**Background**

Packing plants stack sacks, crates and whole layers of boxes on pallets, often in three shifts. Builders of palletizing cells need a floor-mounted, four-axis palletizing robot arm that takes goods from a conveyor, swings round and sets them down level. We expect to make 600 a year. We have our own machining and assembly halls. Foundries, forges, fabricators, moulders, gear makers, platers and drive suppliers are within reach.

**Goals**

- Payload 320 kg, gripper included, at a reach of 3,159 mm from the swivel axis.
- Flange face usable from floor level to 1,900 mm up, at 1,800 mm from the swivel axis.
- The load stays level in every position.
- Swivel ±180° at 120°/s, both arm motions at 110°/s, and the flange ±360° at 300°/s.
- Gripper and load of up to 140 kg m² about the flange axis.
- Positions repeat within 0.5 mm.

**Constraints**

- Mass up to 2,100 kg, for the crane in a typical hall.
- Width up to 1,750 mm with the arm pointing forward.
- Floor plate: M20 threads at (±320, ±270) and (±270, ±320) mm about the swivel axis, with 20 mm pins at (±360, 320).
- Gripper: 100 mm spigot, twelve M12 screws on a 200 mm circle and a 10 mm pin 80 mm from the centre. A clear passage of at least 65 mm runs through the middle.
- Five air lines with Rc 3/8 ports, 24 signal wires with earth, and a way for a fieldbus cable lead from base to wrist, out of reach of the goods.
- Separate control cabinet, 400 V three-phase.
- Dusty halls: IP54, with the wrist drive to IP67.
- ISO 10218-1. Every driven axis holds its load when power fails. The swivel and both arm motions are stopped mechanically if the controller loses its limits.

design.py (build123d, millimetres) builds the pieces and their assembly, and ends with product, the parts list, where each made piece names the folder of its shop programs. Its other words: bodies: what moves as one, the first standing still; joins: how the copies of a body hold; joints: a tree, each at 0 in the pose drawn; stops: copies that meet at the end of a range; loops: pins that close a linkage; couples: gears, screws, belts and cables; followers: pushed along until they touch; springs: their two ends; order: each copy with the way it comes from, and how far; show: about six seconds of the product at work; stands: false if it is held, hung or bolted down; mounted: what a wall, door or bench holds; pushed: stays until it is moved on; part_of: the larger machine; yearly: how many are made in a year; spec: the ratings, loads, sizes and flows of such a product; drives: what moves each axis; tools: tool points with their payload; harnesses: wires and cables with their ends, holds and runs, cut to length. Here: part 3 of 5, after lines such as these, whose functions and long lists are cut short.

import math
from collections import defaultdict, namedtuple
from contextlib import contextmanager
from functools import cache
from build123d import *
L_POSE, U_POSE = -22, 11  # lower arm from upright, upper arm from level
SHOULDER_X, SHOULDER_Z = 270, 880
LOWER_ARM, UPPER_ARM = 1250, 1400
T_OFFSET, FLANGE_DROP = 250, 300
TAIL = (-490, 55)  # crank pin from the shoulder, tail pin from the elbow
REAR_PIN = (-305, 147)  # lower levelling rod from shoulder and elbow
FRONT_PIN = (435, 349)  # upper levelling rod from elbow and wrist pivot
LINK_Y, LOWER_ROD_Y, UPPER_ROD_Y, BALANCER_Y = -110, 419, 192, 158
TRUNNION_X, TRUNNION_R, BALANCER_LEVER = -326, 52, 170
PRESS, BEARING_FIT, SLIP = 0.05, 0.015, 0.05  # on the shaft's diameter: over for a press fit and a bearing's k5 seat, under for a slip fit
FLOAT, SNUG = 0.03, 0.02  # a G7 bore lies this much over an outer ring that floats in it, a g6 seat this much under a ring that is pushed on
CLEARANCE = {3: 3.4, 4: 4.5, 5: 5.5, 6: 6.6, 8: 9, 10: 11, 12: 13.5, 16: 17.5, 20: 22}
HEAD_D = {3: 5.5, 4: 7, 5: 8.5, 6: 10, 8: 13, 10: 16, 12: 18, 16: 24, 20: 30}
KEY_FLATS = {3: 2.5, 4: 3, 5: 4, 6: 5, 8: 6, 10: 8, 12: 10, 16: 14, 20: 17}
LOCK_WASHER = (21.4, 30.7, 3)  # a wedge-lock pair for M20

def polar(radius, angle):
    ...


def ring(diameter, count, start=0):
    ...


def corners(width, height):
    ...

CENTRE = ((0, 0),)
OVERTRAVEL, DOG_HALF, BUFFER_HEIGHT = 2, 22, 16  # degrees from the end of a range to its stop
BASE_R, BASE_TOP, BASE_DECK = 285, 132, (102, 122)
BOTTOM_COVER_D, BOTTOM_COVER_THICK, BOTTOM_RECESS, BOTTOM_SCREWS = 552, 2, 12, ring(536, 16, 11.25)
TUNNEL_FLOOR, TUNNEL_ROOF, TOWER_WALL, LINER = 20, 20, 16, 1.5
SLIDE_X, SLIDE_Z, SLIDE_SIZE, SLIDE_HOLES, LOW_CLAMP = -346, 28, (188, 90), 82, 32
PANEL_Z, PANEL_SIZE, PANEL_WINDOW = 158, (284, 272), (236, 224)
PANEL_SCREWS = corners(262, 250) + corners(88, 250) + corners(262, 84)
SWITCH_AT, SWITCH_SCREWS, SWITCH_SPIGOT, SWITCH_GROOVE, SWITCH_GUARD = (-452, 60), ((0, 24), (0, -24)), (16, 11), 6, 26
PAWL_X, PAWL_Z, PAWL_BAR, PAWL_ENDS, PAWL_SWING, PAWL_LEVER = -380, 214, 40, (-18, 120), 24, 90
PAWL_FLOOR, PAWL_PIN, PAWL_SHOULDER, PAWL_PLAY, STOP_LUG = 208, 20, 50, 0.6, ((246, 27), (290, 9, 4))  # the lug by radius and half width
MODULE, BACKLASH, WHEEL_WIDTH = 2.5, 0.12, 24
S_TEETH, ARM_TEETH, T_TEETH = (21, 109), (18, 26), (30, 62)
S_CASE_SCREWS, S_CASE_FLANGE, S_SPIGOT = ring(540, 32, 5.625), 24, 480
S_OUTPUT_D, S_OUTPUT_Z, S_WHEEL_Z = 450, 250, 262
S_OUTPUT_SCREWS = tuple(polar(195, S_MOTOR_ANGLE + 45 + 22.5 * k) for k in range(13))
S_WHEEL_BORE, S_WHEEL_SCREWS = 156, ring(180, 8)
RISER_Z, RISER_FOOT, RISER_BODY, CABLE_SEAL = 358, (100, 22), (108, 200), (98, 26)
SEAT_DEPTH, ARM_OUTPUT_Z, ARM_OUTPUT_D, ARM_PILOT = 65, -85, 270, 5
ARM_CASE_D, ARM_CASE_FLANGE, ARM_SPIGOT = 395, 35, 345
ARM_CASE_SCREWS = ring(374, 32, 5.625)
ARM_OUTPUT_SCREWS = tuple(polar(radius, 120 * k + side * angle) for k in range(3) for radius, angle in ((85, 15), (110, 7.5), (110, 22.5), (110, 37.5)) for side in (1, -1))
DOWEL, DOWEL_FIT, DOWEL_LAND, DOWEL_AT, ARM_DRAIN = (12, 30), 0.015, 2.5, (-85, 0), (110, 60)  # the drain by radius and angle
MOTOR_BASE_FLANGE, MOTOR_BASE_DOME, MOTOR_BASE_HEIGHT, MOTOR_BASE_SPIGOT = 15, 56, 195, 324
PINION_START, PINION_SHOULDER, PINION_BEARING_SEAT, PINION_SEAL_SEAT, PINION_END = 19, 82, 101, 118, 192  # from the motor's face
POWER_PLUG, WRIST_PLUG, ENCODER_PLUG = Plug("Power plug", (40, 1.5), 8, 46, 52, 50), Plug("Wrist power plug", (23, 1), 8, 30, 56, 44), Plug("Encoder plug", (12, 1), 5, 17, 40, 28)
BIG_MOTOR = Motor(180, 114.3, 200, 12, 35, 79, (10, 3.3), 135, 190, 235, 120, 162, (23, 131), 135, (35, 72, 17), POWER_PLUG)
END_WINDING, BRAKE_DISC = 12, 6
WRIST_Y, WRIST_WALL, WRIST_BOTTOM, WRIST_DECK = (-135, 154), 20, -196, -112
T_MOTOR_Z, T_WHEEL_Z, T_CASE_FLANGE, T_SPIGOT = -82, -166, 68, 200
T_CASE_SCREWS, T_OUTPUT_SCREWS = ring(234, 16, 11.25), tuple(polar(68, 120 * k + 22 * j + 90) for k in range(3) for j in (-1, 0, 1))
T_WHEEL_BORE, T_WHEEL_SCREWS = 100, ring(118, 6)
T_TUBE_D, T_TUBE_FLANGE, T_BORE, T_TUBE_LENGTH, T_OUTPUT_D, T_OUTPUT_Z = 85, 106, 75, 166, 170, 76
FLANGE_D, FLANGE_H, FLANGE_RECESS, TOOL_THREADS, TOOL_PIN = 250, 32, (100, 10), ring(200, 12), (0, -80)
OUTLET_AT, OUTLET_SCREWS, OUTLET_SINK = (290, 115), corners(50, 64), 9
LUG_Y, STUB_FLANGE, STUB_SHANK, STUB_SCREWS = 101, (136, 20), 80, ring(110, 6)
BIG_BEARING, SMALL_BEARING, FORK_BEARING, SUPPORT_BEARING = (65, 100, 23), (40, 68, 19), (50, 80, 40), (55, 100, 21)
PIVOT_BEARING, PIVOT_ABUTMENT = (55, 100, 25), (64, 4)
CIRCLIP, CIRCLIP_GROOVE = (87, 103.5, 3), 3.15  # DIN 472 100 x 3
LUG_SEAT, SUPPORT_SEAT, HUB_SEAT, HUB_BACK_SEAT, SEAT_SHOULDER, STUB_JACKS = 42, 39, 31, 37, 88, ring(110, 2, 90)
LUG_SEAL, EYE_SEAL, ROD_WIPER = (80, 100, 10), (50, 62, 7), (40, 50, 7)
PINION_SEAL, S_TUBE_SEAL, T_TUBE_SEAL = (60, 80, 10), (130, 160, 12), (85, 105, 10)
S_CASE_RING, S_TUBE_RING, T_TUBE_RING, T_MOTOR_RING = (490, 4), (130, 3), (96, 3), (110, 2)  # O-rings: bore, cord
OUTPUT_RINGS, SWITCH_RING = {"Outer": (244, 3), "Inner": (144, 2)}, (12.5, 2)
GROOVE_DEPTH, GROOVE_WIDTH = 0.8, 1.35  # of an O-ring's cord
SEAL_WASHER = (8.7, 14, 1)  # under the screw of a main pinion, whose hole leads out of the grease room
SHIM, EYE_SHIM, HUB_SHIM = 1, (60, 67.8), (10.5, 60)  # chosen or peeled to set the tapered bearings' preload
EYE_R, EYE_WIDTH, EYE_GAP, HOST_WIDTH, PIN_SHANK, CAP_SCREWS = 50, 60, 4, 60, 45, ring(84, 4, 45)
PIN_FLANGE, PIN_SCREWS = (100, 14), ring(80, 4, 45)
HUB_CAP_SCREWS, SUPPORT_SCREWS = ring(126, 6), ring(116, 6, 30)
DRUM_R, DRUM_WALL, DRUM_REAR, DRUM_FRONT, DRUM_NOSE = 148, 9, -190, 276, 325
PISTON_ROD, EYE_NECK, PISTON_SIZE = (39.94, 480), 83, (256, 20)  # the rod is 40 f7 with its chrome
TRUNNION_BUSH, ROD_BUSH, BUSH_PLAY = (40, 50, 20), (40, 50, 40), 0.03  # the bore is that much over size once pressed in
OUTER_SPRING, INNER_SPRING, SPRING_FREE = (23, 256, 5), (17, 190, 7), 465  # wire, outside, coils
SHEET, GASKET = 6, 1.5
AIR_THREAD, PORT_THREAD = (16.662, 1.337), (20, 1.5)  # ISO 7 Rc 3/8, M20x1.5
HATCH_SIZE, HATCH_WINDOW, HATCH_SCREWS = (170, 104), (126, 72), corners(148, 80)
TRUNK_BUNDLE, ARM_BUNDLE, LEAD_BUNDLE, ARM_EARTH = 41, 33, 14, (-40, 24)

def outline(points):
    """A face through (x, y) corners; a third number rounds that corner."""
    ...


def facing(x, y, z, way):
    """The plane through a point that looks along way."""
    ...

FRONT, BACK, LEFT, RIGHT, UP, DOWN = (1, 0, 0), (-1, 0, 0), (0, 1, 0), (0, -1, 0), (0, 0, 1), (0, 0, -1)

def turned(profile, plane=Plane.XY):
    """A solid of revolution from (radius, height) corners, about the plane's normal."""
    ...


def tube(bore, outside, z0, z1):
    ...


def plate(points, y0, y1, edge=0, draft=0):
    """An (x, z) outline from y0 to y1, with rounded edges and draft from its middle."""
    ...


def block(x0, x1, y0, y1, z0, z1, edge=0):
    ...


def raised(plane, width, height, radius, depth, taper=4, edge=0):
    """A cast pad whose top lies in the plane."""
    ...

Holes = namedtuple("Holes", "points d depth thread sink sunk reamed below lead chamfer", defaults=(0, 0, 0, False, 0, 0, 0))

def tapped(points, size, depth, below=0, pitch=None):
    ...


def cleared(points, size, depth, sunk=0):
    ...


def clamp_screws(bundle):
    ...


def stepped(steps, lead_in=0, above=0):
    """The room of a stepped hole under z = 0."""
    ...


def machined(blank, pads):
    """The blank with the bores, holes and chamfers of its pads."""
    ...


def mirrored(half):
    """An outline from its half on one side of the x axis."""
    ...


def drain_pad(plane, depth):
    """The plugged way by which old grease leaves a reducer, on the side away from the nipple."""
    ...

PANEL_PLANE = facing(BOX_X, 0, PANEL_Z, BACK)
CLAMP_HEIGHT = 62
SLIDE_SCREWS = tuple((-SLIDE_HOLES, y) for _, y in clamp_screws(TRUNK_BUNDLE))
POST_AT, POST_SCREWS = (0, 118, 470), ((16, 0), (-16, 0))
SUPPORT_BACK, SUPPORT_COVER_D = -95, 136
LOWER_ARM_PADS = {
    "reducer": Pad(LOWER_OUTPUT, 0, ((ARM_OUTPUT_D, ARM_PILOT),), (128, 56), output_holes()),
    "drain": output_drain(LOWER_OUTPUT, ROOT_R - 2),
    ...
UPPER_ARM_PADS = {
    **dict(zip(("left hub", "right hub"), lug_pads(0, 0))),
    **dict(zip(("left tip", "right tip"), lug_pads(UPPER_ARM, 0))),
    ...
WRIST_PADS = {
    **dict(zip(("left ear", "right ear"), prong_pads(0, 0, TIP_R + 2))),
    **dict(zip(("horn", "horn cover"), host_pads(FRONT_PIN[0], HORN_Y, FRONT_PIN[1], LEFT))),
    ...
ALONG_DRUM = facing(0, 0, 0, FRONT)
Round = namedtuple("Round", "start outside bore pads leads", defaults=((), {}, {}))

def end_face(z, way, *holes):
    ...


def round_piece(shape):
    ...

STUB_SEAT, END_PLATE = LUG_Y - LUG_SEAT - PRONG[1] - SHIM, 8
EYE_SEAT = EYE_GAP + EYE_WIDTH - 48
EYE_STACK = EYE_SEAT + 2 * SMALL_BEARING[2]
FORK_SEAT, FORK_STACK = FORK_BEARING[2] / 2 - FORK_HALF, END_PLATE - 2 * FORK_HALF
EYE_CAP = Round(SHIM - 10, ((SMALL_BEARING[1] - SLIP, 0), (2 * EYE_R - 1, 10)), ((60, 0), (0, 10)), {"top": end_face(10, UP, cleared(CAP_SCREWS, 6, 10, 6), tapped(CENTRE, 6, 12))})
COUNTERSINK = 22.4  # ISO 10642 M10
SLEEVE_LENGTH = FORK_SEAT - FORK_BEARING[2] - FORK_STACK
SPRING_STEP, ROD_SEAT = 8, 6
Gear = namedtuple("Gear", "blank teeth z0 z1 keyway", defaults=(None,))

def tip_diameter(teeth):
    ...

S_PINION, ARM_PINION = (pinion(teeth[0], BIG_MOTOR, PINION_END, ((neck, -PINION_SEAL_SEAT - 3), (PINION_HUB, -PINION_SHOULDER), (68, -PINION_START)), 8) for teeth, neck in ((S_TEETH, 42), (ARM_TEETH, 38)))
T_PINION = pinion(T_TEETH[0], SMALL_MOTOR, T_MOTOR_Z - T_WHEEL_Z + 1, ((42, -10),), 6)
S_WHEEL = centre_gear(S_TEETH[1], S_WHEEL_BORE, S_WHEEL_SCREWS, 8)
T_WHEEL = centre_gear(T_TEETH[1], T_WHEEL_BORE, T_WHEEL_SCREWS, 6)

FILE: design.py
ARM_WHEEL = Gear(Round(0, ((tip_diameter(ARM_TEETH[1]), WHEEL_WIDTH),), ((28, WHEEL_WIDTH),)), ARM_TEETH[1], 0, WHEEL_WIDTH, (8, 17.3, 0, WHEEL_WIDTH))


def toothed(teeth):
    """The outline of a 20 degree involute gear with a tooth on +x."""
    pitch = MODULE * teeth / 2
    base, root, tip = pitch * math.cos(math.radians(20)), pitch - 1.25 * MODULE, pitch + MODULE
    involute = lambda radius: math.tan(a := math.acos(min(base / radius, 1))) - a
    half = lambda radius: math.degrees((math.pi * MODULE / 2 - BACKLASH) / (2 * pitch) + involute(pitch) - involute(radius))
    foot = root + 0.2 * MODULE
    flank = [(radius, half(radius)) for radius in (foot + (tip - foot) * k / 5 for k in range(6))]
    edges = []
    for k in range(teeth):
        middle, following = 360 * k / teeth, 360 * (k + 1) / teeth
        rising = [Vector(*polar(radius, middle - angle)) for radius, angle in flank]
        falling = [Vector(*polar(radius, middle + angle)) for radius, angle in reversed(flank)]
        edges += [Edge.make_spline(rising), Edge.make_line(rising[-1], falling[0]), Edge.make_spline(falling),
                  Edge.make_three_point_arc(falling[-1], polar(root, (middle + following) / 2), polar(foot, following - flank[0][1]))]
    return Face(Wire(edges))


def gear_piece(gear):
    with BuildPart() as part:
        add(round_piece(gear.blank))
        with BuildSketch(Plane.XY.offset(gear.z0)):
            Circle(tip_diameter(gear.teeth) / 2 + 2)
            add(toothed(gear.teeth), mode=Mode.SUBTRACT)
        extrude(amount=gear.z1 - gear.z0, mode=Mode.SUBTRACT)
        if gear.keyway:
            width, floor, z0, z1 = gear.keyway
            add(block(0, floor, -width / 2, width / 2, z0, z1), mode=Mode.SUBTRACT)
    return part.part


@cache
def make_s_pinion():
    return gear_piece(S_PINION)


@cache
def make_arm_pinion():
    return gear_piece(ARM_PINION)


@cache
def make_t_pinion():
    return gear_piece(T_PINION)


@cache
def make_s_centre_gear():
    return gear_piece(S_WHEEL)


@cache
def make_t_centre_gear():
    return gear_piece(T_WHEEL)


@cache
def make_input_wheel():
    return gear_piece(ARM_WHEEL)


# ================================================================ covers, panels, gaskets, board
# Flat: width and height, corner radius, thickness, windows ((x, y, width, height, radius), ...) and holes
Flat = namedtuple("Flat", "size radius thickness windows holes", defaults=((), ()))
# Angle: a bracket whose foot lies on z = 0 toward +y and whose leg stands on y = 0; holes are (x, distance from the corner)
Angle = namedtuple("Angle", "width foot leg foot_holes leg_holes")
BEND_R = 8
MAIN_SOCKET_AT, MAIN_SOCKET_SCREWS, MAIN_CUT_OUT = (-54, 76), corners(130, 32), (112, 35)  # size 24B housing
BASE_AIR_PORTS, BASE_USER_PORT, BASE_BUS_PORT = ((34, 92), (66, 92), (98, 92), (50, 58), (82, 58)), (84, 20), (40, 20)
WRIST_AIR_PORTS, WRIST_USER_PORT, WRIST_BUS_PORT = ((-48, 34), (-16, 34), (16, 34), (48, 34), (40, 72)), (0, 72), (-40, 72)
MAIN_MODULES = {"S": (1, 3), "L": (1, 3), "U": (1, 3), "T": (1, 3), "B": (2, 4), "E": (2, 6)}  # columns and rows of contacts: the four motors, the brakes, the encoders
MODULE_PINS = {f"{name}{k + 1}": (14.6 * (place - 2.5) + 6 * (k // rows - (columns - 1) / 2), 24 / rows * (k % rows - (rows - 1) / 2))
               for place, (name, (columns, rows)) in enumerate(MAIN_MODULES.items()) for k in range(columns * rows)}
EARTH_BAR, EARTH_AT = {f"PE{k + 1}": (14.6 * (k // 2 - 2.5), 14 * (-1) ** k) for k in range(12)}, (-96, 0)
BOARD_AT, BOARD_SIZE, BOARD_SCREWS, BOARD_THICK, BOARD_LIFT = (-30, -62), (120, 60), corners(110, 50), 1.6, 10
OUTLET_Z, HEAD_CLAMP_Z = 56, 134


def shifted(points, by):
    return tuple((x + by[0], y + by[1]) for x, y in points)


def disc(diameter, thickness, *holes):
    return Flat((diameter, diameter), diameter / 2, thickness, (), holes)


def port_threads(points):
    return tapped(points, PORT_THREAD[0], SHEET + 3, pitch=PORT_THREAD[1])


ACCESS_COVER = Flat(HATCH_SIZE, 14, SHEET, (), (cleared(HATCH_SCREWS, 6, SHEET),))
BOTTOM_COVER = disc(BOTTOM_COVER_D, BOTTOM_COVER_THICK, cleared(BOTTOM_SCREWS, 6, BOTTOM_COVER_THICK))
BOTTOM_GASKET = disc(BOTTOM_COVER_D, GASKET, cleared(BOTTOM_SCREWS, 6, GASKET), Holes(CENTRE, 518, GASKET))
SHIM_BORE, SHIM_GAP, SHIM_HOLES = STUB_SHANK + 0.4, 12, cleared([point for point in STUB_SCREWS if point[0] > 0], 10, SHIM)
GLIDE_LINER = disc(BOTTOM_COVER_D, LINER, cleared(BOTTOM_SCREWS, 6, LINER))
SUPPORT_COVER = disc(SUPPORT_COVER_D, SHEET, cleared(SUPPORT_SCREWS, 6, SHEET), tapped(CENTRE, 6, SHEET + 2))
CLAMP_SLIDE = Flat(SLIDE_SIZE, 10, SHEET, (), (cleared(SLIDE_SCREWS, 6, SHEET), tapped(shifted(clamp_screws(TRUNK_BUNDLE), (SLIDE_HOLES, 0)), 6, SHEET + 2)))
PAWL_PIVOT = end_face(PAWL_BAR, UP, Holes(CENTRE, PAWL_PIN, PAWL_BAR + 2, reamed=True))
COVER_GASKET = Flat(HATCH_SIZE, 14, GASKET, ((0, 0, *HATCH_WINDOW, 18),), (cleared(HATCH_SCREWS, 6, GASKET),))
BASE_PANEL = Flat(PANEL_SIZE, 10, SHEET, ((*MAIN_SOCKET_AT, *MAIN_CUT_OUT, 3),),
                  (cleared(PANEL_SCREWS, 6, SHEET), tapped(shifted(MAIN_SOCKET_SCREWS, MAIN_SOCKET_AT), 4, SHEET + 2),
                   tapped(shifted(BOARD_SCREWS, BOARD_AT), 3, SHEET + 2), tapped((EARTH_AT,), 5, SHEET + 2), port_threads(BASE_AIR_PORTS + (BASE_USER_PORT, BASE_BUS_PORT))))
PANEL_GASKET = Flat(PANEL_SIZE, 10, GASKET, ((0, 0, *PANEL_WINDOW, 16),), (cleared(PANEL_SCREWS, 6, GASKET),))
BARE_BOARD = Flat(BOARD_SIZE, 2, BOARD_THICK, (), (Holes(BOARD_SCREWS, 3.2, BOARD_THICK),))

CLAMP_BRACKET = Angle(92, POST_AT[1] + 16 - CLAMP_HEIGHT, HEAD_CLAMP_Z + 16, cleared(shifted(POST_SCREWS, (0, POST_AT[1] - CLAMP_HEIGHT)), 6, SHEET),
                      tapped(tuple((y, HEAD_CLAMP_Z) for _, y in clamp_screws(TRUNK_BUNDLE)), 6, SHEET + 2))
WRIST_PANEL = Angle(130, 94, 106, port_threads(WRIST_AIR_PORTS + (WRIST_USER_PORT, WRIST_BUS_PORT)), tapped(shifted(OUTLET_SCREWS, (0, OUTLET_AT[1] - OUTLET_Z)), 6, SHEET + 2))


def flat_piece(flat):
    with BuildPart() as part:
        with BuildSketch():
            Circle(flat.radius) if flat.size[0] == 2 * flat.radius else RectangleRounded(*flat.size, flat.radius)
            for x, y, *window in flat.windows:
                with Locations((x, y)):
                    RectangleRounded(*window, mode=Mode.SUBTRACT)
            for holes in flat.holes:
                with Locations(*holes.points):
                    Circle(holes.d / 2, mode=Mode.SUBTRACT)
        extrude(amount=flat.thickness)
    return part.part


def angle_piece(angle):
    with BuildPart() as part:
        with BuildSketch(Plane.YZ):
            add(outline(((0, 0, BEND_R + SHEET), (angle.foot, 0), (angle.foot, SHEET), (SHEET, SHEET, BEND_R), (SHEET, angle.leg), (0, angle.leg))))
        extrude(amount=angle.width / 2, both=True)
        for plane, holes in ((Plane.XY, angle.foot_holes), (Plane.XZ, angle.leg_holes)):
            with BuildSketch(plane), Locations(*holes.points):
                Circle(holes.d / 2)
            extrude(amount=SHEET, both=True, mode=Mode.SUBTRACT)
    return part.part


@cache
def make_access_cover():
    return flat_piece(ACCESS_COVER)


@cache
def make_bottom_cover():
    """Closes the base and carries the harness's slack loop."""
    return flat_piece(BOTTOM_COVER)


@cache
def make_bottom_gasket():
    return flat_piece(BOTTOM_GASKET)


@cache
def make_stub_shim():
    """A half ring, cut from sheets of several thicknesses, that takes the end play out of a pivot.
    Two lie under a stub's flange and slide out sideways once the jack screws, which bear between them, have eased it."""
    with BuildPart() as part:
        with BuildSketch():
            Circle(STUB_FLANGE[0] / 2)
            Circle(SHIM_BORE / 2, mode=Mode.SUBTRACT)
            split(bisect_by=Plane.YZ.offset(SHIM_GAP / 2))
            with Locations(*SHIM_HOLES.points):
                Circle(SHIM_HOLES.d / 2, mode=Mode.SUBTRACT)
        extrude(amount=SHIM)
    return part.part


@cache
def make_stop_pawl():
    return machined(block(*PAWL_ENDS, -PAWL_BAR / 2, PAWL_BAR / 2, 0, PAWL_BAR), {"pivot": PAWL_PIVOT})


@cache
def make_glide_liner():
    """The harness's slack loop slides on it."""
    return flat_piece(GLIDE_LINER)


@cache
def make_support_cover():
    """Set on flange sealant, it closes the support bearing's grease room, 12 mm clear of the stub."""
    return flat_piece(SUPPORT_COVER)


@cache
def make_clamp_slide():
    return flat_piece(CLAMP_SLIDE)


@cache
def make_cover_gasket():
    return flat_piece(COVER_GASKET)


@cache
def make_base_panel():
    return flat_piece(BASE_PANEL)


@cache
def make_panel_gasket():
    return flat_piece(PANEL_GASKET)


@cache
def make_encoder_board():
    return flat_piece(BARE_BOARD)


@cache
def make_clamp_bracket():
    return angle_piece(CLAMP_BRACKET)


@cache
def make_wrist_panel():
    return angle_piece(WRIST_PANEL)


# ================================================================ balancer springs
def balancer_length(l_angle):
    """From the trunnions to the pin on the lower arm."""
    back, up = polar(BALANCER_LEVER, l_angle)
    return math.hypot(SHOULDER_X - TRUNNION_X - back, up)


PISTON_X = balancer_length(L_POSE) - EYE_NECK - LOCK_WASHER[2] - PISTON_ROD[1] - ROD_SEAT
OUTER_FITTED, INNER_FITTED = DRUM_FRONT - PISTON_X, DRUM_FRONT - PISTON_X - SPRING_STEP


@cache
def make_outer_spring():
    return tube(OUTER_SPRING[1] - 2 * OUTER_SPRING[0], OUTER_SPRING[1], 0, OUTER_FITTED)


@cache
def make_inner_spring():
    return tube(INNER_SPRING[1] - 2 * INNER_SPRING[0], INNER_SPRING[1], 0, INNER_FITTED)


# ================================================================ bought: cycloidal reducers, z = 0 on the case's seat
# Reducer: case, carrier and input shaft; the two main bearings and the lip seal (bore, outside, width) with their heights; the O-ring (bore, cord)
Reducer = namedtuple("Reducer", "case carrier shaft bearing bearing_z seal seal_z o_ring")
S_TOP, S_HUB, T_HUB, ARM_HUB = S_OUTPUT_Z - BASE_TOP, S_WHEEL_Z - BASE_TOP, WRIST_BOTTOM - T_WHEEL_Z, ARM_CASE_FLANGE + 4
ARM_SINK = 18
S_REDUCER = Reducer(
    Round(-8, ((S_SPIGOT - SLIP, 0), (2 * BASE_R, S_CASE_FLANGE), (500, 73)), ((440, 20), (420, 36), (440, 73)), {"flange": end_face(S_CASE_FLANGE, UP, cleared(S_CASE_SCREWS, 12, S_CASE_FLANGE))}),
    Round(-6, ((416, -2), (399.94, 58), (416, 77), (S_OUTPUT_D - SLIP, S_TOP)), ((184, 14), (200, S_TOP)), {"output": end_face(S_TOP, UP, tapped(S_OUTPUT_SCREWS, 16, 32))}),
    Round(14, ((199.94, S_HUB), (S_WHEEL_BORE - SLIP, S_HUB + 8)), ((138, S_HUB + 8),), {"hub": end_face(S_HUB, UP, tapped(S_WHEEL_SCREWS, 8, 20))}),
    (400, 440, 22), (-2, 36), (416, 440, 10), 61, (320, 4))
ARM_REDUCER = Reducer(
    Round(-75, ((330, -22), (ARM_SPIGOT - SLIP, 0), (ARM_CASE_D, ARM_CASE_FLANGE), (MOTOR_BASE_SPIGOT - SLIP, ARM_CASE_FLANGE + 5)), ((300, -35), (280, 6), (300, ARM_CASE_FLANGE + 5)),
          {"flange": end_face(ARM_CASE_FLANGE, UP, cleared(ARM_CASE_SCREWS, 12, ARM_CASE_FLANGE))}),
    Round(ARM_OUTPUT_Z, ((ARM_OUTPUT_D - SLIP, -59), (255.94, 30), (270, ARM_CASE_FLANGE)), ((0, -60), (64, -39.95), (50, ARM_CASE_FLANGE)),
          {"back": end_face(ARM_CASE_FLANGE, UP, cleared(ARM_OUTPUT_SCREWS, 16, ARM_CASE_FLANGE - ARM_OUTPUT_Z, ARM_SINK), Holes((polar(*ARM_DRAIN),), 8, ARM_CASE_FLANGE - ARM_OUTPUT_Z)),
           "output": end_face(ARM_OUTPUT_Z, DOWN, Holes((DOWEL_AT,), DOWEL[0] + SNUG, DOWEL[1] / 2 + 0.5))}),
    Round(-60, ((63.94, -40), (49.94, ARM_HUB), (27.98, ARM_HUB + WHEEL_WIDTH - 0.5)), (), {"end": end_face(ARM_HUB + WHEEL_WIDTH - 0.5, UP, tapped(CENTRE, 8, 20))}),
    (256, 300, 24), (-59, 6), (270, 300, 12), -73, (336, 4))
T_REDUCER = Reducer(
    Round(-10, ((T_SPIGOT - SLIP, 0), (FLANGE_D, T_CASE_FLANGE)), ((186, 14), (174, 36), (186, T_CASE_FLANGE)),
          {"flange": end_face(T_CASE_FLANGE, UP, Holes(T_CASE_SCREWS, CLEARANCE[8], T_CASE_FLANGE, sink=20, sunk=12)),
           "drain": drain_pad(facing(-FLANGE_D / 2, 0, 50, BACK), 34)}),
    Round(-6, ((170, 0), (159.94, 50), (T_OUTPUT_D - SLIP, T_OUTPUT_Z)), ((132, 29.95), (140, 40), (88, T_OUTPUT_Z)), {"output": end_face(T_OUTPUT_Z, UP, tapped(T_OUTPUT_SCREWS, 10, 22))}),
    Round(T_HUB - 8, ((T_WHEEL_BORE - SLIP, T_HUB), (131.94, 30), (139.94, 40)), ((90, 40),), {"hub": end_face(T_HUB, DOWN, tapped(T_WHEEL_SCREWS, 6, 16))}),
    (160, 186, 14), (0, 36), (170, 186, 8), 56, (206, 4))


def grooved(shape, plane, *o_rings):
    """A reducer part with the grooves of its O-rings."""
    with BuildPart() as part:
        add(round_piece(shape))
        add([plane * tube(bore - 0.7 * cord, bore + 2 * cord, -GROOVE_DEPTH * cord, 0) for bore, cord in o_rings], mode=Mode.SUBTRACT)
    return part.part


@cache
def make_s_reducer_case():
    return grooved(S_REDUCER.case, facing(0, 0, 0, DOWN), S_CASE_RING)


@cache
def make_s_reducer_carrier():
    return grooved(S_REDUCER.carrier, facing(0, 0, S_TOP, UP), S_REDUCER.o_ring)


@cache
def make_s_reducer_input():
    return round_piece(S_REDUCER.shaft)


@cache
def make_arm_reducer_case():
    return grooved(ARM_REDUCER.case, facing(0, 0, ARM_CASE_FLANGE, UP), ARM_REDUCER.o_ring)


@cache
def make_arm_reducer_carrier():
    return grooved(ARM_REDUCER.carrier, facing(0, 0, ARM_OUTPUT_Z, DOWN), *OUTPUT_RINGS.values())


@cache
def make_arm_reducer_input():
    width, floor, *_ = ARM_WHEEL.keyway
    with BuildPart() as part:
        add(round_piece(ARM_REDUCER.shaft))
        add(block(10, floor - 0.3, 0.02 - width / 2, width / 2 - 0.02, ARM_HUB + 2, ARM_HUB + WHEEL_WIDTH - 2))
    return part.part


@cache
def make_t_reducer_case():
    return grooved(T_REDUCER.case, facing(0, 0, 0, DOWN), T_REDUCER.o_ring)


@cache
def make_t_reducer_carrier():
    return grooved(T_REDUCER.carrier, facing(0, 0, T_OUTPUT_Z, UP), T_TUBE_RING)


@cache
def make_t_reducer_input():
    return round_piece(T_REDUCER.shaft)


# ================================================================ bought: servo motors, z = 0 on the flange, shaft toward -z
SOCKET_HEIGHT = 10


def motor_sockets(motor):
    """Where the power socket and the encoder socket stand."""
    half = motor.square / 2
    return facing(0, half, (motor.frame + motor.brake) / 2, LEFT), facing(round(0.23 * motor.square), half, (motor.brake + motor.length) / 2 - 2, LEFT)


def motor_bearings_z(motor):
    return 4, motor.rear


def brake_disc_z(motor):
    return motor.rear + motor.bearing[2] + 12


@cache
def motor_room(motor):
    """For stator, shaft and bearings; the end windings reach over the bearings' bosses."""
    (bore, outside, width), (front, rear), (z0, z1) = motor.bearing, motor_bearings_z(motor), motor.stack
    with BuildPart() as part:
        add(tube(0, motor.stator, z0 - END_WINDING - 2, z1 + END_WINDING + 2))
        add([tube(0, outside + 16, *span) for span in ((0, front + width), (rear, motor.brake))], mode=Mode.SUBTRACT)
        add([tube(0, outside, z, z + width) for z in (front, rear)])
        add(tube(0, bore + 1, 0, brake_disc_z(motor)))
    return part.part


@cache
def make_motor_frame(motor):
    bolts = ring(motor.bolt_circle, 4, 45)
    with BuildPart() as part:
        with BuildSketch():
            RectangleRounded(motor.square, motor.square, 12)
            with Locations(*bolts):
                Circle(CLEARANCE[motor.bolt] / 2, mode=Mode.SUBTRACT)
        extrude(amount=1.5 * motor.bolt)
        # end shields, with the slimmer stack between them
        for z0, z1, less in ((1.5 * motor.bolt, 36, 2), (36, motor.frame - 22, 8), (motor.frame - 22, motor.frame, 2)):
            with BuildSketch(Plane.XY.offset(z0)):
                Rectangle(motor.square - less, motor.square - less)
                with Locations(*ring(motor.bolt_circle + 4.5 * motor.bolt, 4, 45)):
                    RectangleRounded(5.6 * motor.bolt, 5.6 * motor.bolt, 1.2 * motor.bolt, mode=Mode.SUBTRACT)
            extrude(amount=z1 - z0)
        add(tube(motor.bearing[0] + 1, motor.pilot - SLIP, -4, 0))
        add(motor_room(motor), mode=Mode.SUBTRACT)
    return part.part


@cache
def make_motor_stator(motor):
    r0, r1, (z0, z1) = motor.rotor / 2 + 0.6, motor.stator / 2, motor.stack
    front, back = z0 - END_WINDING, z1 + END_WINDING
    return turned(((r0, z0), (r0 + 2, front, 4), (r1 - 3, front, 4), (r1, z0), (r1, z1), (r1 - 3, back, 4), (r0 + 2, back, 4), (r0, z1)))


def shaft_end(motor):
    return {"end": end_face(-motor.reach, DOWN, tapped(CENTRE, 8 if motor is BIG_MOTOR else 6, 22))}


@cache
def make_motor_rotor(motor):
    """Shaft with its key, magnets, brake disc and encoder disc; the large one carries its magnets on a drum with a web."""
    journal, (front, rear), (key, depth), (z0, z1), disc = motor.bearing[0] - 0.04, motor_bearings_z(motor), motor.key, motor.stack, brake_disc_z(motor)
    steps = ((motor.shaft - 0.02, -4), (journal, front + motor.bearing[2]), (journal + 8, z0), (motor.rotor, z1), (journal + 8, rear), (journal, disc),
             (motor.rotor, disc + BRAKE_DISC), (20, motor.brake + 10), (50, motor.brake + 13))
    with BuildPart() as part:
        add(round_piece(Round(-motor.reach, steps, (), shaft_end(motor))))
        if motor is BIG_MOTOR:
            add([tube(journal + 8, motor.rotor - 28, z, z + 42) for z in (z0, z1 - 42)], mode=Mode.SUBTRACT)
        add(block(8, motor.shaft / 2 + depth - 0.3, 0.02 - key / 2, key / 2 - 0.02, 10 - motor.reach, -motor.reach * 0.3))
    return part.part


def socket(plane, plug, depth):
    with BuildPart() as part:
        add(raised(plane, plug.across + 5, plug.across + 5, 4, depth, 0))
        add(plane * tube(plug.thread[0] - 5, plug.thread[0], 0, SOCKET_HEIGHT))
    return part.part


@cache
def make_motor_brake(motor):
    radius, disc = motor.square / 2 - 6, brake_disc_z(motor)
    with BuildPart() as part:
        add(turned(((11, motor.frame), (radius, motor.frame), (radius, motor.brake, 6), (11, motor.brake))))
        add(socket(motor_sockets(motor)[0], motor.plug, 14))
        add([motor_room(motor), tube(0, motor.rotor + 4, disc - 0.3, disc + BRAKE_DISC + 0.3)], mode=Mode.SUBTRACT)
    return part.part


@cache
def make_motor_encoder(motor):
    radius = motor.square * 0.38
    with BuildPart() as part:
        add(turned(((27, motor.brake), (radius, motor.brake), (radius - 2, motor.length, 10), (0, motor.length), (0, motor.brake + 16), (27, motor.brake + 16))))
        add(socket(motor_sockets(motor)[1], ENCODER_PLUG, motor.square * 0.27))
        with BuildSketch(Plane.XY.offset(motor.brake)), Locations(*ring(2 * radius - 4, 4, 0)):
            Circle(6)
        extrude(amount=24)
        with BuildSketch(Plane.XY.offset(motor.length)), Locations(*ring(2 * radius - 36, 4, 45)):  # heads of the cap's screws
            Circle(4)
        extrude(amount=2.5)
    return part.part


@cache
def make_angled_plug(plug):
    thread, radius, height, reach = plug.thread[0], plug.across / 2, plug.height, plug.reach
    with BuildPart() as part:
        add(turned(((thread / 2, 0), (radius, 0), (radius, 18), (radius - 2, 20), (radius - 1, height + radius, radius * 0.6), (0, height + radius), (0, SOCKET_HEIGHT + 2), (thread / 2, SOCKET_HEIGHT + 2))))
        add(turned(((0, 0), (radius - 3, 0), (radius - 3, reach - 14), (radius - 1.5, reach - 13), (radius - 1.5, reach - 4), (radius - 4, reach), (0, reach)), facing(0, 0, height, FRONT)))
    return part.part


# ================================================================ bought: bearings and seals, standing on z = 0
@cache
def make_ball_bearing(size):
    bore, outside, width = size
    r0, r1, third = bore / 2, outside / 2, (outside - bore) / 6
    return turned(((r0, 0), (r0 + third, 0), (r0 + third, 2), (r1 - third, 2), (r1 - third, 0), (r1, 0), (r1, width), (r1 - third, width), (r1 - third, width - 2), (r0 + third, width - 2), (r0 + third, width), (r0, width)))


def raceway(size):
    """The cup's race at its back (z = 0) and at its mouth."""
    return size[1] / 2 - 0.42 * (size[1] - size[0]) / 2, size[1] / 2 - 2.5


@cache
def make_bearing_cup(size):
    back, mouth = raceway(size)
    return turned(((back, 1), (back + 2, 0), (size[1] / 2, 0, 1), (size[1] / 2, size[2] - 4), (mouth, size[2] - 4)))


@cache
def make_bearing_cone(size):
    """The inner ring with its rollers."""
    back, mouth = raceway(size)
    return turned(((size[0] / 2, 0), (back - 2, 0), (back - 0.03, 1), (mouth - 0.03, size[2] - 4), (mouth - 4, size[2]), (size[0] / 2, size[2], 1)))


def sealed_race(size):
    """Where the seals' lips run, and the outer race."""
    return (size[0] + size[1]) / 4 - 1, size[1] / 2 - 4


@cache
def make_inner_ring(size):
    """Of a sealed bearing, with its balls or rollers."""
    r0, width, (lip, race) = size[0] / 2, size[2], sealed_race(size)
    return turned(((r0, 0), (lip, 0), (lip, 4), (race - 0.03, 4), (race - 0.03, width - 4), (lip, width - 4), (lip, width), (r0, width)))


@cache
def make_outer_ring(size):
    r1, width, (lip, race) = size[1] / 2, size[2], sealed_race(size)
    return turned(((lip + 0.5, 0), (r1, 0), (r1, width), (lip + 0.5, width), (lip + 0.5, width - 3.95), (race, width - 3.95), (race, 3.95), (lip + 0.5, 3.95)))


def spherical_race(less=0):
    _, outside, width = PIVOT_BEARING
    return [(outside / 2 - wall - less, z) for wall, z in ((6, 1.5), (4, width / 2), (6, width - 1.5))]


@cache
def make_pivot_outer_ring():
    (_, outside, width), race = PIVOT_BEARING, spherical_race()
    return turned(((outside / 2, width, 1.5), (outside / 2, 0, 1.5), (race[0][0], 0), *race, (race[0][0], width)))


@cache
def make_pivot_inner_ring():
    """With its rollers."""
    (bore, _, width), rib = PIVOT_BEARING, PIVOT_ABUTMENT[0] / 2 + 1
    return turned(((bore / 2, width, 1.5), (bore / 2, 0, 1.5), (rib, 0), *spherical_race(0.02), (rib, width)))


@cache
def make_circlip():
    bore, outside, thickness = CIRCLIP
    with BuildPart() as part:
        add(tube(bore, outside, 0, thickness))
        add(block(0, outside, -8, 8, 0, thickness), mode=Mode.SUBTRACT)
    return part.part


SUPPORT_RACE = 66  # NU211: the inner ring slides in the rollers, so the two reducers alone place lower arm and crank along their axis
SUPPORT_PLAY = 0.08  # clearance C4, as fitted: it takes up what the two cheeks' seats are out of line


@cache
def make_support_inner_ring():
    return round_piece(Round(0, ((SUPPORT_RACE - SUPPORT_PLAY, SUPPORT_BEARING[2]),), ((SUPPORT_BEARING[0], SUPPORT_BEARING[2]),)))


@cache
def make_support_outer_ring():
    """With its rollers."""
    _, outside, width = SUPPORT_BEARING
    return round_piece(Round(0, ((outside, width),), ((88, 4), (SUPPORT_RACE, width - 4), (88, width))))


@cache
def make_bush(size):
    bore, outside, length = size
    return round_piece(Round(0, ((outside + PRESS, length),), ((bore + BUSH_PLAY, length),)))


@cache
def make_lip_seal(size):
    r0, r1, width = size[0] / 2, size[1] / 2, size[2]
    return turned(((r1, 0), (r1, width), (r0 + 0.8, width), (r0 + 0.8, width / 2), (r0 - 0.2, 2), (r0 + 1, 1), (r0 + 2.4, 1), (r0 + 2.4, width - 2), (r1 - 2, width - 2), (r1 - 2, 0)))


@cache
def make_o_ring(size):
    with BuildPart() as part:
        Torus((size[0] + size[1]) / 2, size[1] / 2)
    return part.part


# ================================================================ bought: screws and fittings
def hexagon(flats, z0, z1):
    with BuildPart() as part:
        with BuildSketch(Plane.XY.offset(z0)):
            RegularPolygon(flats / 2, 6, major_radius=False)
        extrude(amount=z1 - z0)
    return part.part


def socket_screw(profile, flats, top, depth):
    with BuildPart() as part:
        add(turned(profile))
        add(hexagon(flats, top - depth, top), mode=Mode.SUBTRACT)
    return part.part


@cache
def make_screw(size, length):
    radius, head = size / 2, HEAD_D[size] / 2
    return socket_screw(((0, -length), (radius - 0.5, -length), (radius, 0.5 - length), (radius, 0), (head, 0), (head, 0.9 * size), (head - 0.1 * size, size), (0, size)), KEY_FLATS[size], size, 0.55 * size)


@cache
def make_countersunk_screw():
    return socket_screw(((0, -25), (4, -25), (5, -24), (5, 5 - COUNTERSINK / 2), (COUNTERSINK / 2, 0), (0, 0)), 6, 0, 4.4)


@cache
def make_set_screw():
    return socket_screw(((0, -30), (4.4, -30), (5, -29.4), (5, 0), (0, 0)), 5, 0, 8)


@cache
def make_stud():
    return round_piece(Round(-60, ((20, 0),)))


@cache
def make_nut():
    with BuildPart() as part:
        add(hexagon(18, 0, 10.8))
        add(turned(((6, 0), (9, 0), (10.5, 1.1), (10.5, 9.7), (9, 10.8), (6, 10.8))), mode=Mode.INTERSECT)
    return part.part


@cache
def make_washer(size):
    bore, outside, thickness = size
    return tube(bore, outside, 0, thickness)


@cache
def make_dowel():
    """A diamond pin: an m6 shank, a neck, and a g6 head that bears on two lands, across the line to the pilot."""
    radius, length = DOWEL[0] / 2, DOWEL[1]
    with BuildPart() as part:
        add(round_piece(Round(0, ((DOWEL[0] + DOWEL_FIT, length / 2 - 1), (DOWEL[0] - 1.5, length / 2), (DOWEL[0] - SNUG / 2, length)))))
        with BuildSketch(Plane.XY.offset(length / 2)):
            Circle(radius + 1)
            add(outline(mirrored(((radius - 1.5, 1), (DOWEL_LAND / 2, radius), (0, radius + 0.5), (-DOWEL_LAND / 2, radius), (1.5 - radius, 1)))), mode=Mode.SUBTRACT)
        extrude(amount=length / 2, mode=Mode.SUBTRACT)
    return part.part


@cache
def make_shoulder_screw():
    shank, top = PAWL_PIN / 2 - SNUG, PAWL_SHOULDER
    return socket_screw(((0, -22), (7, -22), (8, -21), (8, 0), (shank, 0), (shank, top), (15, top), (15, top + 13), (14, top + 14), (0, top + 14)), 10, top + 14, 8)


@cache
def make_plug(size):
    radius = size / 2
    return socket_screw(((0, -8), (radius - 0.6, -8), (radius, -7.4), (radius, 0), (0, 0)), radius, 0, 4)


@cache
def make_shim(size):
    return tube(*size, 0, SHIM)


@cache
def make_vent_plug():
    return socket_screw(((0, -6), (3, -6), (3, 0), (5, 0), (5, 3), (0, 3)), 3, 3, 2.5)


@cache
def make_board_spacer():
    return tube(3.2, 6, 0, BOARD_LIFT)


@cache
def make_grease_nipple():
    with BuildPart() as part:
        add(turned(((0, -5.5), (3, -5.5), (3, 3), (2.2, 5.5), (3.25, 7.5, 1.5), (2, 10), (0, 10))))
        add(hexagon(8, 0, 3))
    return part.part


@cache
def make_buffer():
    return turned(((0, -12), (4, -12), (4, 0), (18, 0), (18, 3), (16, BUFFER_HEIGHT, 4), (0, BUFFER_HEIGHT)))


@cache
def make_harness_clamp(bundle, height=CLAMP_HEIGHT):
    """A padded clamp with a hinged lid on a post; the harness runs along x."""
    with BuildPart() as part:
        with BuildSketch():
            RectangleRounded(24, bundle + 38, 6)
            with Locations(*clamp_screws(bundle)):
                Circle(CLEARANCE[6] / 2, mode=Mode.SUBTRACT)
        extrude(amount=6)
        add(block(-10, 10, -9, 9, 5, height - bundle / 2 - 2))
        add(turned(((bundle / 2, -12, 2), (bundle / 2 + 7, -12, 2), (bundle / 2 + 7, 12, 2), (bundle / 2, 12, 2)), facing(0, 0, height, FRONT)))
    return part.part


@cache
def make_cable_seal():
    outside, height = CABLE_SEAL
    return turned(((TRUNK_BUNDLE / 2, 0, 6), (outside / 2 + 3, 0, 3), (outside / 2 + 3, height, 3), (TRUNK_BUNDLE / 2, height, 6)))


PORT_DEPTH = 22


@cache
def make_air_union():
    """Rc 3/8 port outside, push-in fitting for 8 mm hose inside."""
    with BuildPart() as part:
        add(hexagon(24, 0, 16))
        add(turned(((0, 0), (10, 0), (10, -10), (7.5, -11), (7.5, -PORT_DEPTH), (0, -PORT_DEPTH))))
        add(Pos(0, 0, 16) * stepped(((AIR_THREAD[0], 12), (6, 16 + PORT_DEPTH))), mode=Mode.SUBTRACT)
    return part.part


@cache
def make_user_socket():
    with BuildPart() as part:
        add(hexagon(27, 0, 5))
        add(turned(((0, -PORT_DEPTH), (8, -PORT_DEPTH), (8, -11), (10, -10), (10, 5), (11.5, 5), (11.5, 10), (14, 10), (14, 28, 3), (0, 28))))
    return part.part


@cache
def make_tube_gland():
    with BuildPart() as part:
        add(hexagon(24, 0, 6))
        add(turned(((0, -PORT_DEPTH), (9, -PORT_DEPTH), (9, -11), (10, -10), (10, 6), (11, 6), (11, 24, 5), (0, 24))))
        add(Pos(0, 0, 24) * stepped(((6.5, 24 + PORT_DEPTH),)), mode=Mode.SUBTRACT)
    return part.part


@cache
def make_main_socket():
    with BuildPart() as part:
        with BuildSketch():
            RectangleRounded(140, 43, 4)
            with Locations(*MAIN_SOCKET_SCREWS):
                Circle(CLEARANCE[4] / 2, mode=Mode.SUBTRACT)
        extrude(amount=5)
        add(raised(Plane.XY.offset(29), 120, 43, 6, 24, 0))
        add(block(-55, 55, -16.5, 16.5, -16, 0))
        add(block(-56, 56, -17.5, 17.5, 16, 29), mode=Mode.SUBTRACT)
        with BuildSketch(Plane.XY.offset(16)), Locations(*MODULE_PINS.values()):
            Circle(1.25)
        extrude(amount=9)
        add([block(x - 1, x + 1, -4, 4, 16, 28) for x in (-50, 50)])  # the frame's earth blades, which make first and break last
        add([block(-47, 47, y - 2, y + 2, 12, 36, 1.5) for y in (-23, 23)])  # locking levers
    return part.part


@cache
def make_zone_switch():
    """Its sensing head reaches over the path of the dog, 5 mm above it."""
    with BuildPart() as part:
        add(plate(((-30, 0), (36, 0), (52, 13), (104, 13, 3), (104, 22, 3), (20, 36, 8), (-30, 36, 5)), -16, 16, 2))
        with BuildSketch():
            RectangleRounded(30, 64, 6)
            with Locations(*SWITCH_SCREWS):
                Circle(CLEARANCE[6] / 2, mode=Mode.SUBTRACT)
        extrude(amount=6)
        across, length = SWITCH_SPIGOT  # the lead leaves through a spigot with an O-ring
        add(stepped(((across - 0.1, SWITCH_GROOVE - 1.4), (across - 2 * GROOVE_DEPTH * SWITCH_RING[1], SWITCH_GROOVE + 1.4), (across - 0.1, length))))
    return part.part


# ================================================================ where the links stand
def spot(place, x=0, y=0, z=0):
    return [round(v, 4) for v in (place * Pos(x, y, z)).position]


def heading(place, x=0, y=0, z=1):
    return [round(v, 6) for v in ((place * Pos(x, y, z)).position - place.position).normalized()]


def level(place, x=0, y=0, z=0):
    return Pos((place * Pos(x, y, z)).position) * FLOOR


FLOOR = Rot(0, 0, 180)  # the robot reaches toward -x
OVER = Rot(180, 0, 0)
SHOULDER = FLOOR * Pos(SHOULDER_X, 0, SHOULDER_Z)
LOWER, CRANK = SHOULDER * Rot(0, L_POSE, 0), SHOULDER * Rot(0, -U_POSE, 0)
ELBOW = level(LOWER, z=LOWER_ARM)
UPPER = ELBOW * Rot(0, -U_POSE, 0)
WRIST = level(UPPER, UPPER_ARM)
LINK = level(CRANK, TAIL[0], LINK_Y, TAIL[1]) * Rot(0, L_POSE, 0)
LOWER_ROD = level(SHOULDER, REAR_PIN[0], LOWER_ROD_Y, REAR_PIN[1]) * Rot(0, L_POSE, 0)
UPPER_ROD = level(ELBOW, FRONT_PIN[0], UPPER_ROD_Y, FRONT_PIN[1]) * Rot(0, -U_POSE, 0)
DRUM_TILT = math.degrees(math.asin(polar(BALANCER_LEVER, L_POSE)[1] / balancer_length(L_POSE)))
DRUM = FLOOR * Pos(TRUNNION_X, BALANCER_Y, SHOULDER_Z) * Rot(0, -DRUM_TILT, 0)
DRUM_AXIS = DRUM * ALONG_DRUM.location
BALANCER_EYE = DRUM * Pos(balancer_length(L_POSE), 0, 0)
S_AXIS, T_AXIS = FLOOR * Pos(0, 0, BASE_TOP), WRIST * WRIST_PADS["reducer"].plane.location
TOOL = T_AXIS * Pos(0, 0, FLANGE_DROP + WRIST_BOTTOM)
SQUEEZED = 0.85 * GASKET
PANEL = FLOOR * PANEL_PLANE.offset(SQUEEZED).location
BOARD = PANEL * Pos(*BOARD_AT, -BOARD_LIFT) * OVER
OUTLET = WRIST * Pos(OUTLET_AT[0], WRIST_Y[1] - WRIST_WALL, OUTLET_Z) * Rot(0, 0, 180)

# ================================================================ assembly, step by step
PLACES, BODIES, JOINS, STEPS, CLAMPS, PLUGS, ROTORS, EARTHS = defaultdict(list), defaultdict(list), [], [[]], {}, {}, {}, {}


def copy_of(piece, body, place):
    PLACES[piece].append(place)
    BODIES[body].append(f"{piece}-{len(PLACES[piece])}")
    return BODIES[body][-1]


def put(names, way=None, travel=0):
    STEPS[-1].append({"put": names, **({"from": way, "travel": travel} if STEPS[-1] else {})})


def and_then(*moves):
    """The last step's way, from its place outward, goes on by these moves."""
    step = STEPS[-1][-1]
    step["path"] = [[round(v, 3) for v in move] for move in (Vector(*step.pop("from")) * step.pop("travel"), *moves)]


def fit(piece, body, place, travel=60, way=None):
    """One copy, which comes in along its own z unless way says otherwise."""
    name = copy_of(piece, body, place)
    put([name], way or heading(place), travel)
    return name


def fit_all(piece, body, face, points, z=0, travel=40):
    names = [copy_of(piece, body, face * Pos(*point, z)) for point in points]
    put(names, heading(face), travel)
    return names


def screws(size, length, body, face, points, z):
    return fit_all(f"Screw M{size}x{length}", body, face, points, z, length + 5)


def screws_on(washer, thickness, size, length, body, face, points, z):
    fit_all(washer, body, face, points, z, 20)
    return screws(size, length, body, face, points, z + thickness)


def fit_o_ring(piece, size, body, face, travel=60, way=None):
    """In its groove under the face."""
    fit(piece, body, face * Pos(0, 0, -GROOVE_DEPTH * size[1] / 2), travel, way)


def fit_grease_ports(body, face, inlet, vent):
    fit("Grease nipple", body, face * Pos(*inlet), 20)
    fit("Vent plug", body, face * Pos(*vent), 20)


def fit_drain(body, place, pads):
    fit("Drain plug", body, on(place, pads["drain"]) * Pos(0, 0, -1), 20)


def fit_earth_screw(name, body, face):
    """Over a ring terminal, on bare metal."""
    EARTHS[name] = (*screws(5, 8, body, face, CENTRE, 2), face)


def pressed(first, second):
    JOINS.append([first, second, "press"])
    return first


def on(place, pad):
    return place * pad.plane.location


@contextmanager
def built_aside(name, way, travel, **more):
    STEPS.append([])
    yield
    steps = STEPS.pop()
    first = not STEPS[-1]
    STEPS[-1] += [{"group": name, "steps": steps}, {"put": ["@" + name], **({} if first else {"from": way, "travel": travel, **more})}]


def fit_seal(size, body, housing, place, way=None, travel=60):
    return pressed(fit("Seal {}x{}x{}".format(*size), body, place, travel, way), housing)


def fit_tapered(size, face, z, housing, bodies, back_out=False, travel=110):
    """A tapered roller bearing between z and z + its width; bodies: of the cup, of the cone. Gives the cone."""
    name = "Bearing 32013" if size == BIG_BEARING else "Bearing 32008"
    place = face * Pos(0, 0, z + size[2]) * OVER if back_out else face * Pos(0, 0, z)
    cup, cone = copy_of(name + " cup", bodies[0], place), copy_of(name + " cone", bodies[1], place)
    put([pressed(cup, housing), cone], heading(face), travel)
    return cone


def fit_lug_seal(face, housing, body):
    """Its lip faces outward: it keeps dirt out, and lifts to let the old grease go."""
    fit_seal(LUG_SEAL, body, housing, face * Pos(0, 0, -1.5) * OVER, heading(face))


def fit_circlip(place, housing, body):
    JOINS.append([fit("Circlip", body, place, 30), housing, "snap"])


def fit_lug(face, housing, bodies):
    """A spherical roller bearing with its circlip and seal; bodies: of the outer ring, of the inner."""
    outer, inner = (copy_of(f"Pivot bearing {name} ring", body, face * Pos(0, 0, -LUG_SEAT)) for name, body in zip(("outer", "inner"), bodies))
    put([pressed(outer, housing), inner], heading(face), 60)
    fit_circlip(face * Pos(0, 0, PIVOT_BEARING[2] - LUG_SEAT), housing, bodies[0])
    fit_lug_seal(face, housing, bodies[0])


def fit_stub(piece, shape, body, face):
    seat = face * Pos(0, 0, SHIM)
    with built_aside(f"stub {len(PLACES['Stub shim']) // 2 + 1}", heading(face), 110):
        fit(piece, body, seat)
        fit("Grease nipple", body, on(seat, shape.pads["grease"]), 20)
    for half in (face, face * Rot(0, 0, 180)):
        fit("Stub shim", body, half, 100, heading(half, 1, 0, 0))
    screws(10, 30, body, seat, STUB_SCREWS, STUB_FLANGE[1] - 10)
    return seat


def fit_sleeve(sleeve, body, face, points=CENTRE):
    fit_all(sleeve.piece, body, face, points, 0, 20)
    screws(6, 16, body, face, points, sleeve.bottom)

def fit_end_plate(piece, body, place):
    fit(piece, body, place, 30)
    fit("Countersunk screw", body, place * Pos(0, 0, END_PLATE), 30)


def fit_link_pin(body, host, face):
    pin = pressed(fit("Link pin", body, face, 70), host)
    fit_end_plate("Pin cover", body, face * Pos(0, 0, -HOST_WIDTH) * OVER)
    return pin, body, face


def fit_rod_end(rod, body, link_pin):
    pin, host_body, face = link_pin
    fit_seal(EYE_SEAL, body, rod, face * Pos(0, 0, EYE_GAP), travel=70)  # lip outward, where the old grease leaves
    for k in (0, 1):
        pressed(fit_tapered(SMALL_BEARING, face, EYE_SEAT + k * SMALL_BEARING[2], rod, (body, host_body), back_out=k, travel=70), pin)
    fit_end_plate("Bearing plate", host_body, face * Pos(0, 0, EYE_STACK))


def fit_cap(piece, shape, body, face, points, length):
    top = shape.outside[-1][1]
    fit(piece, body, face, 30)
    screws(6, length, body, face, points, top - 6)
    fit("Grease nipple", body, face * Pos(0, 0, top), 20)


def fit_eye_cap(body, face):
    fit("Eye cap shim", body, face * Pos(0, 0, EYE_CAP.start - SHIM), 30)
    fit_cap("Eye cap", EYE_CAP, body, face, CAP_SCREWS, 16)


def fit_fork_bearing(eye, place, bodies):
    """Gives the inner ring."""
    middle = place * facing(0, -FORK_BEARING[2] / 2, 0, LEFT).location
    outer, inner = copy_of("Fork bearing outer ring", bodies[0], middle), copy_of("Fork bearing inner ring", bodies[1], middle)
    put([pressed(outer, eye), inner], heading(middle), 70)
    return inner


def fit_fork_pin(body, face, inner_ring):
    pressed(fit("Fork pin", body, face, 130), inner_ring)
    screws(8, 20, body, face, PIN_SCREWS, PIN_FLANGE[1] - 8)
    fit("Fork sleeve", body, face * Pos(0, 0, FORK_STACK + SLEEVE_LENGTH) * OVER, 48)
    fit_end_plate("End plate", body, face * Pos(0, 0, FORK_STACK) * OVER)


def fit_reducer(name, reducer, axis, fixed, moving, seat, output_turn=0, input_turn=0):
    parts = [copy_of(f"{name} reducer case", fixed, seat), copy_of(f"{name} reducer carrier", moving, seat * Rot(0, 0, output_turn)),
             copy_of(f"{name} reducer input", f"{axis} input", seat * Rot(0, 0, input_turn)), copy_of(f"{name} reducer seal", fixed, seat * Pos(0, 0, reducer.seal_z))]
    put(parts + [copy_of(f"{name} main bearing", fixed, seat * Pos(0, 0, z)) for z in reducer.bearing_z], heading(seat), 240)


def fit_tube_seal(size, body, housing, face):
    """Pressed in from the gear room, with its open side toward the grease."""
    fit_seal(size, body, housing, face * Pos(0, 0, -1) * OVER, heading(face), 120)


def fit_pinion_seal(housing, face):
    fit_seal(PINION_SEAL, "head", housing, face * Pos(0, 0, -PINION_SEAL_SEAT), travel=130)


def fit_motor(axis, motor, pinion_piece, gear, body, face, outlets):
    """A motor with its pinion, which meets the wheel with a gap; outlets are the ways its two cables leave."""
    name, rotor = "Main motor" if motor is BIG_MOTOR else "Wrist motor", f"{axis} rotor"
    shaft = face * Rot(0, 0, 180 / gear.teeth * (gear.teeth % 2 == 0) + (90 if axis == "T" else 0))
    with built_aside(f"{axis} motor", heading(face), 210):
        parts = [copy_of(f"{name} {part}", body, face) for part in ("frame", "stator", "brake", "encoder")] + [copy_of(f"{name} rotor", rotor, shaft)]
        put(parts + [copy_of(f"{name} bearing", body, face * Pos(0, 0, z)) for z in motor_bearings_z(motor)])
        with built_aside(f"{axis} pinion", heading(face, z=-1), 80):
            driver = fit(pinion_piece, rotor, shaft)
            if motor is BIG_MOTOR:
                place = face * Pos(0, 0, -PINION_SHOULDER) * OVER
                put([pressed(copy_of("Pinion bearing inner ring", rotor, place), driver), copy_of("Pinion bearing outer ring", body, place)], heading(place), 120)
        seat = (rotor, shaft * OVER, CENTRE, -gear.blank.bore[0][1])
        screws_on("Seal washer M8", SEAL_WASHER[2], 8, 120, *seat) if motor is BIG_MOTOR else screws(6, 45, *seat)
    screws(motor.bolt, 40 if motor is BIG_MOTOR else 30, body, face, ring(motor.bolt_circle, 4, 45), 1.5 * motor.bolt)
    ROTORS[axis] = (body, face, parts[1], parts[4], driver)
    for plug, owner, plane, outlet in zip((motor.plug, ENCODER_PLUG), parts[2:], motor_sockets(motor), outlets):
        place = Plane(spot(face * plane.location), x_dir=outlet, z_dir=heading(face * plane.location)).location
        PLUGS[axis, plug] = (owner, fit(plug.piece, body, place, 20), spot(place, plug.reach, 0, plug.height), heading(place, 1, 0, 0))


def fit_clamp(name, bundle, body, face, length=16, height=CLAMP_HEIGHT):
    piece = "Low trunk clamp" if height == LOW_CLAMP else {TRUNK_BUNDLE: "Trunk clamp", ARM_BUNDLE: "Arm clamp", LEAD_BUNDLE: "Lead clamp"}[bundle]
    CLAMPS[name] = (fit(piece, body, face, 30), face * Pos(0, 0, height))
    screws(6, length, body, face, clamp_screws(bundle), 6)


HATCHES = [(f"{side} {k}", f"{side} arm", on(place, pads[f"hatch {k}"]), on(place, pads[f"clamp {k}"]))
           for side, place, pads in (("lower", LOWER, LOWER_ARM_PADS), ("upper", UPPER, UPPER_ARM_PADS)) for k in (1, 2)]


def fit_arm_clamps(arm):
    """Through the open hatches, while the arm is on the bench."""
    seats = [(name, seat) for name, body, _, seat in HATCHES if body == arm]
    fit_earth_screw(arm, arm, seats[0][1] * Pos(*ARM_EARTH) * Rot(0, 0, 180))
    for name, seat in seats:
        fit_clamp(name, ARM_BUNDLE, arm, seat)
        and_then(Vector(*heading(seat)) * 170)
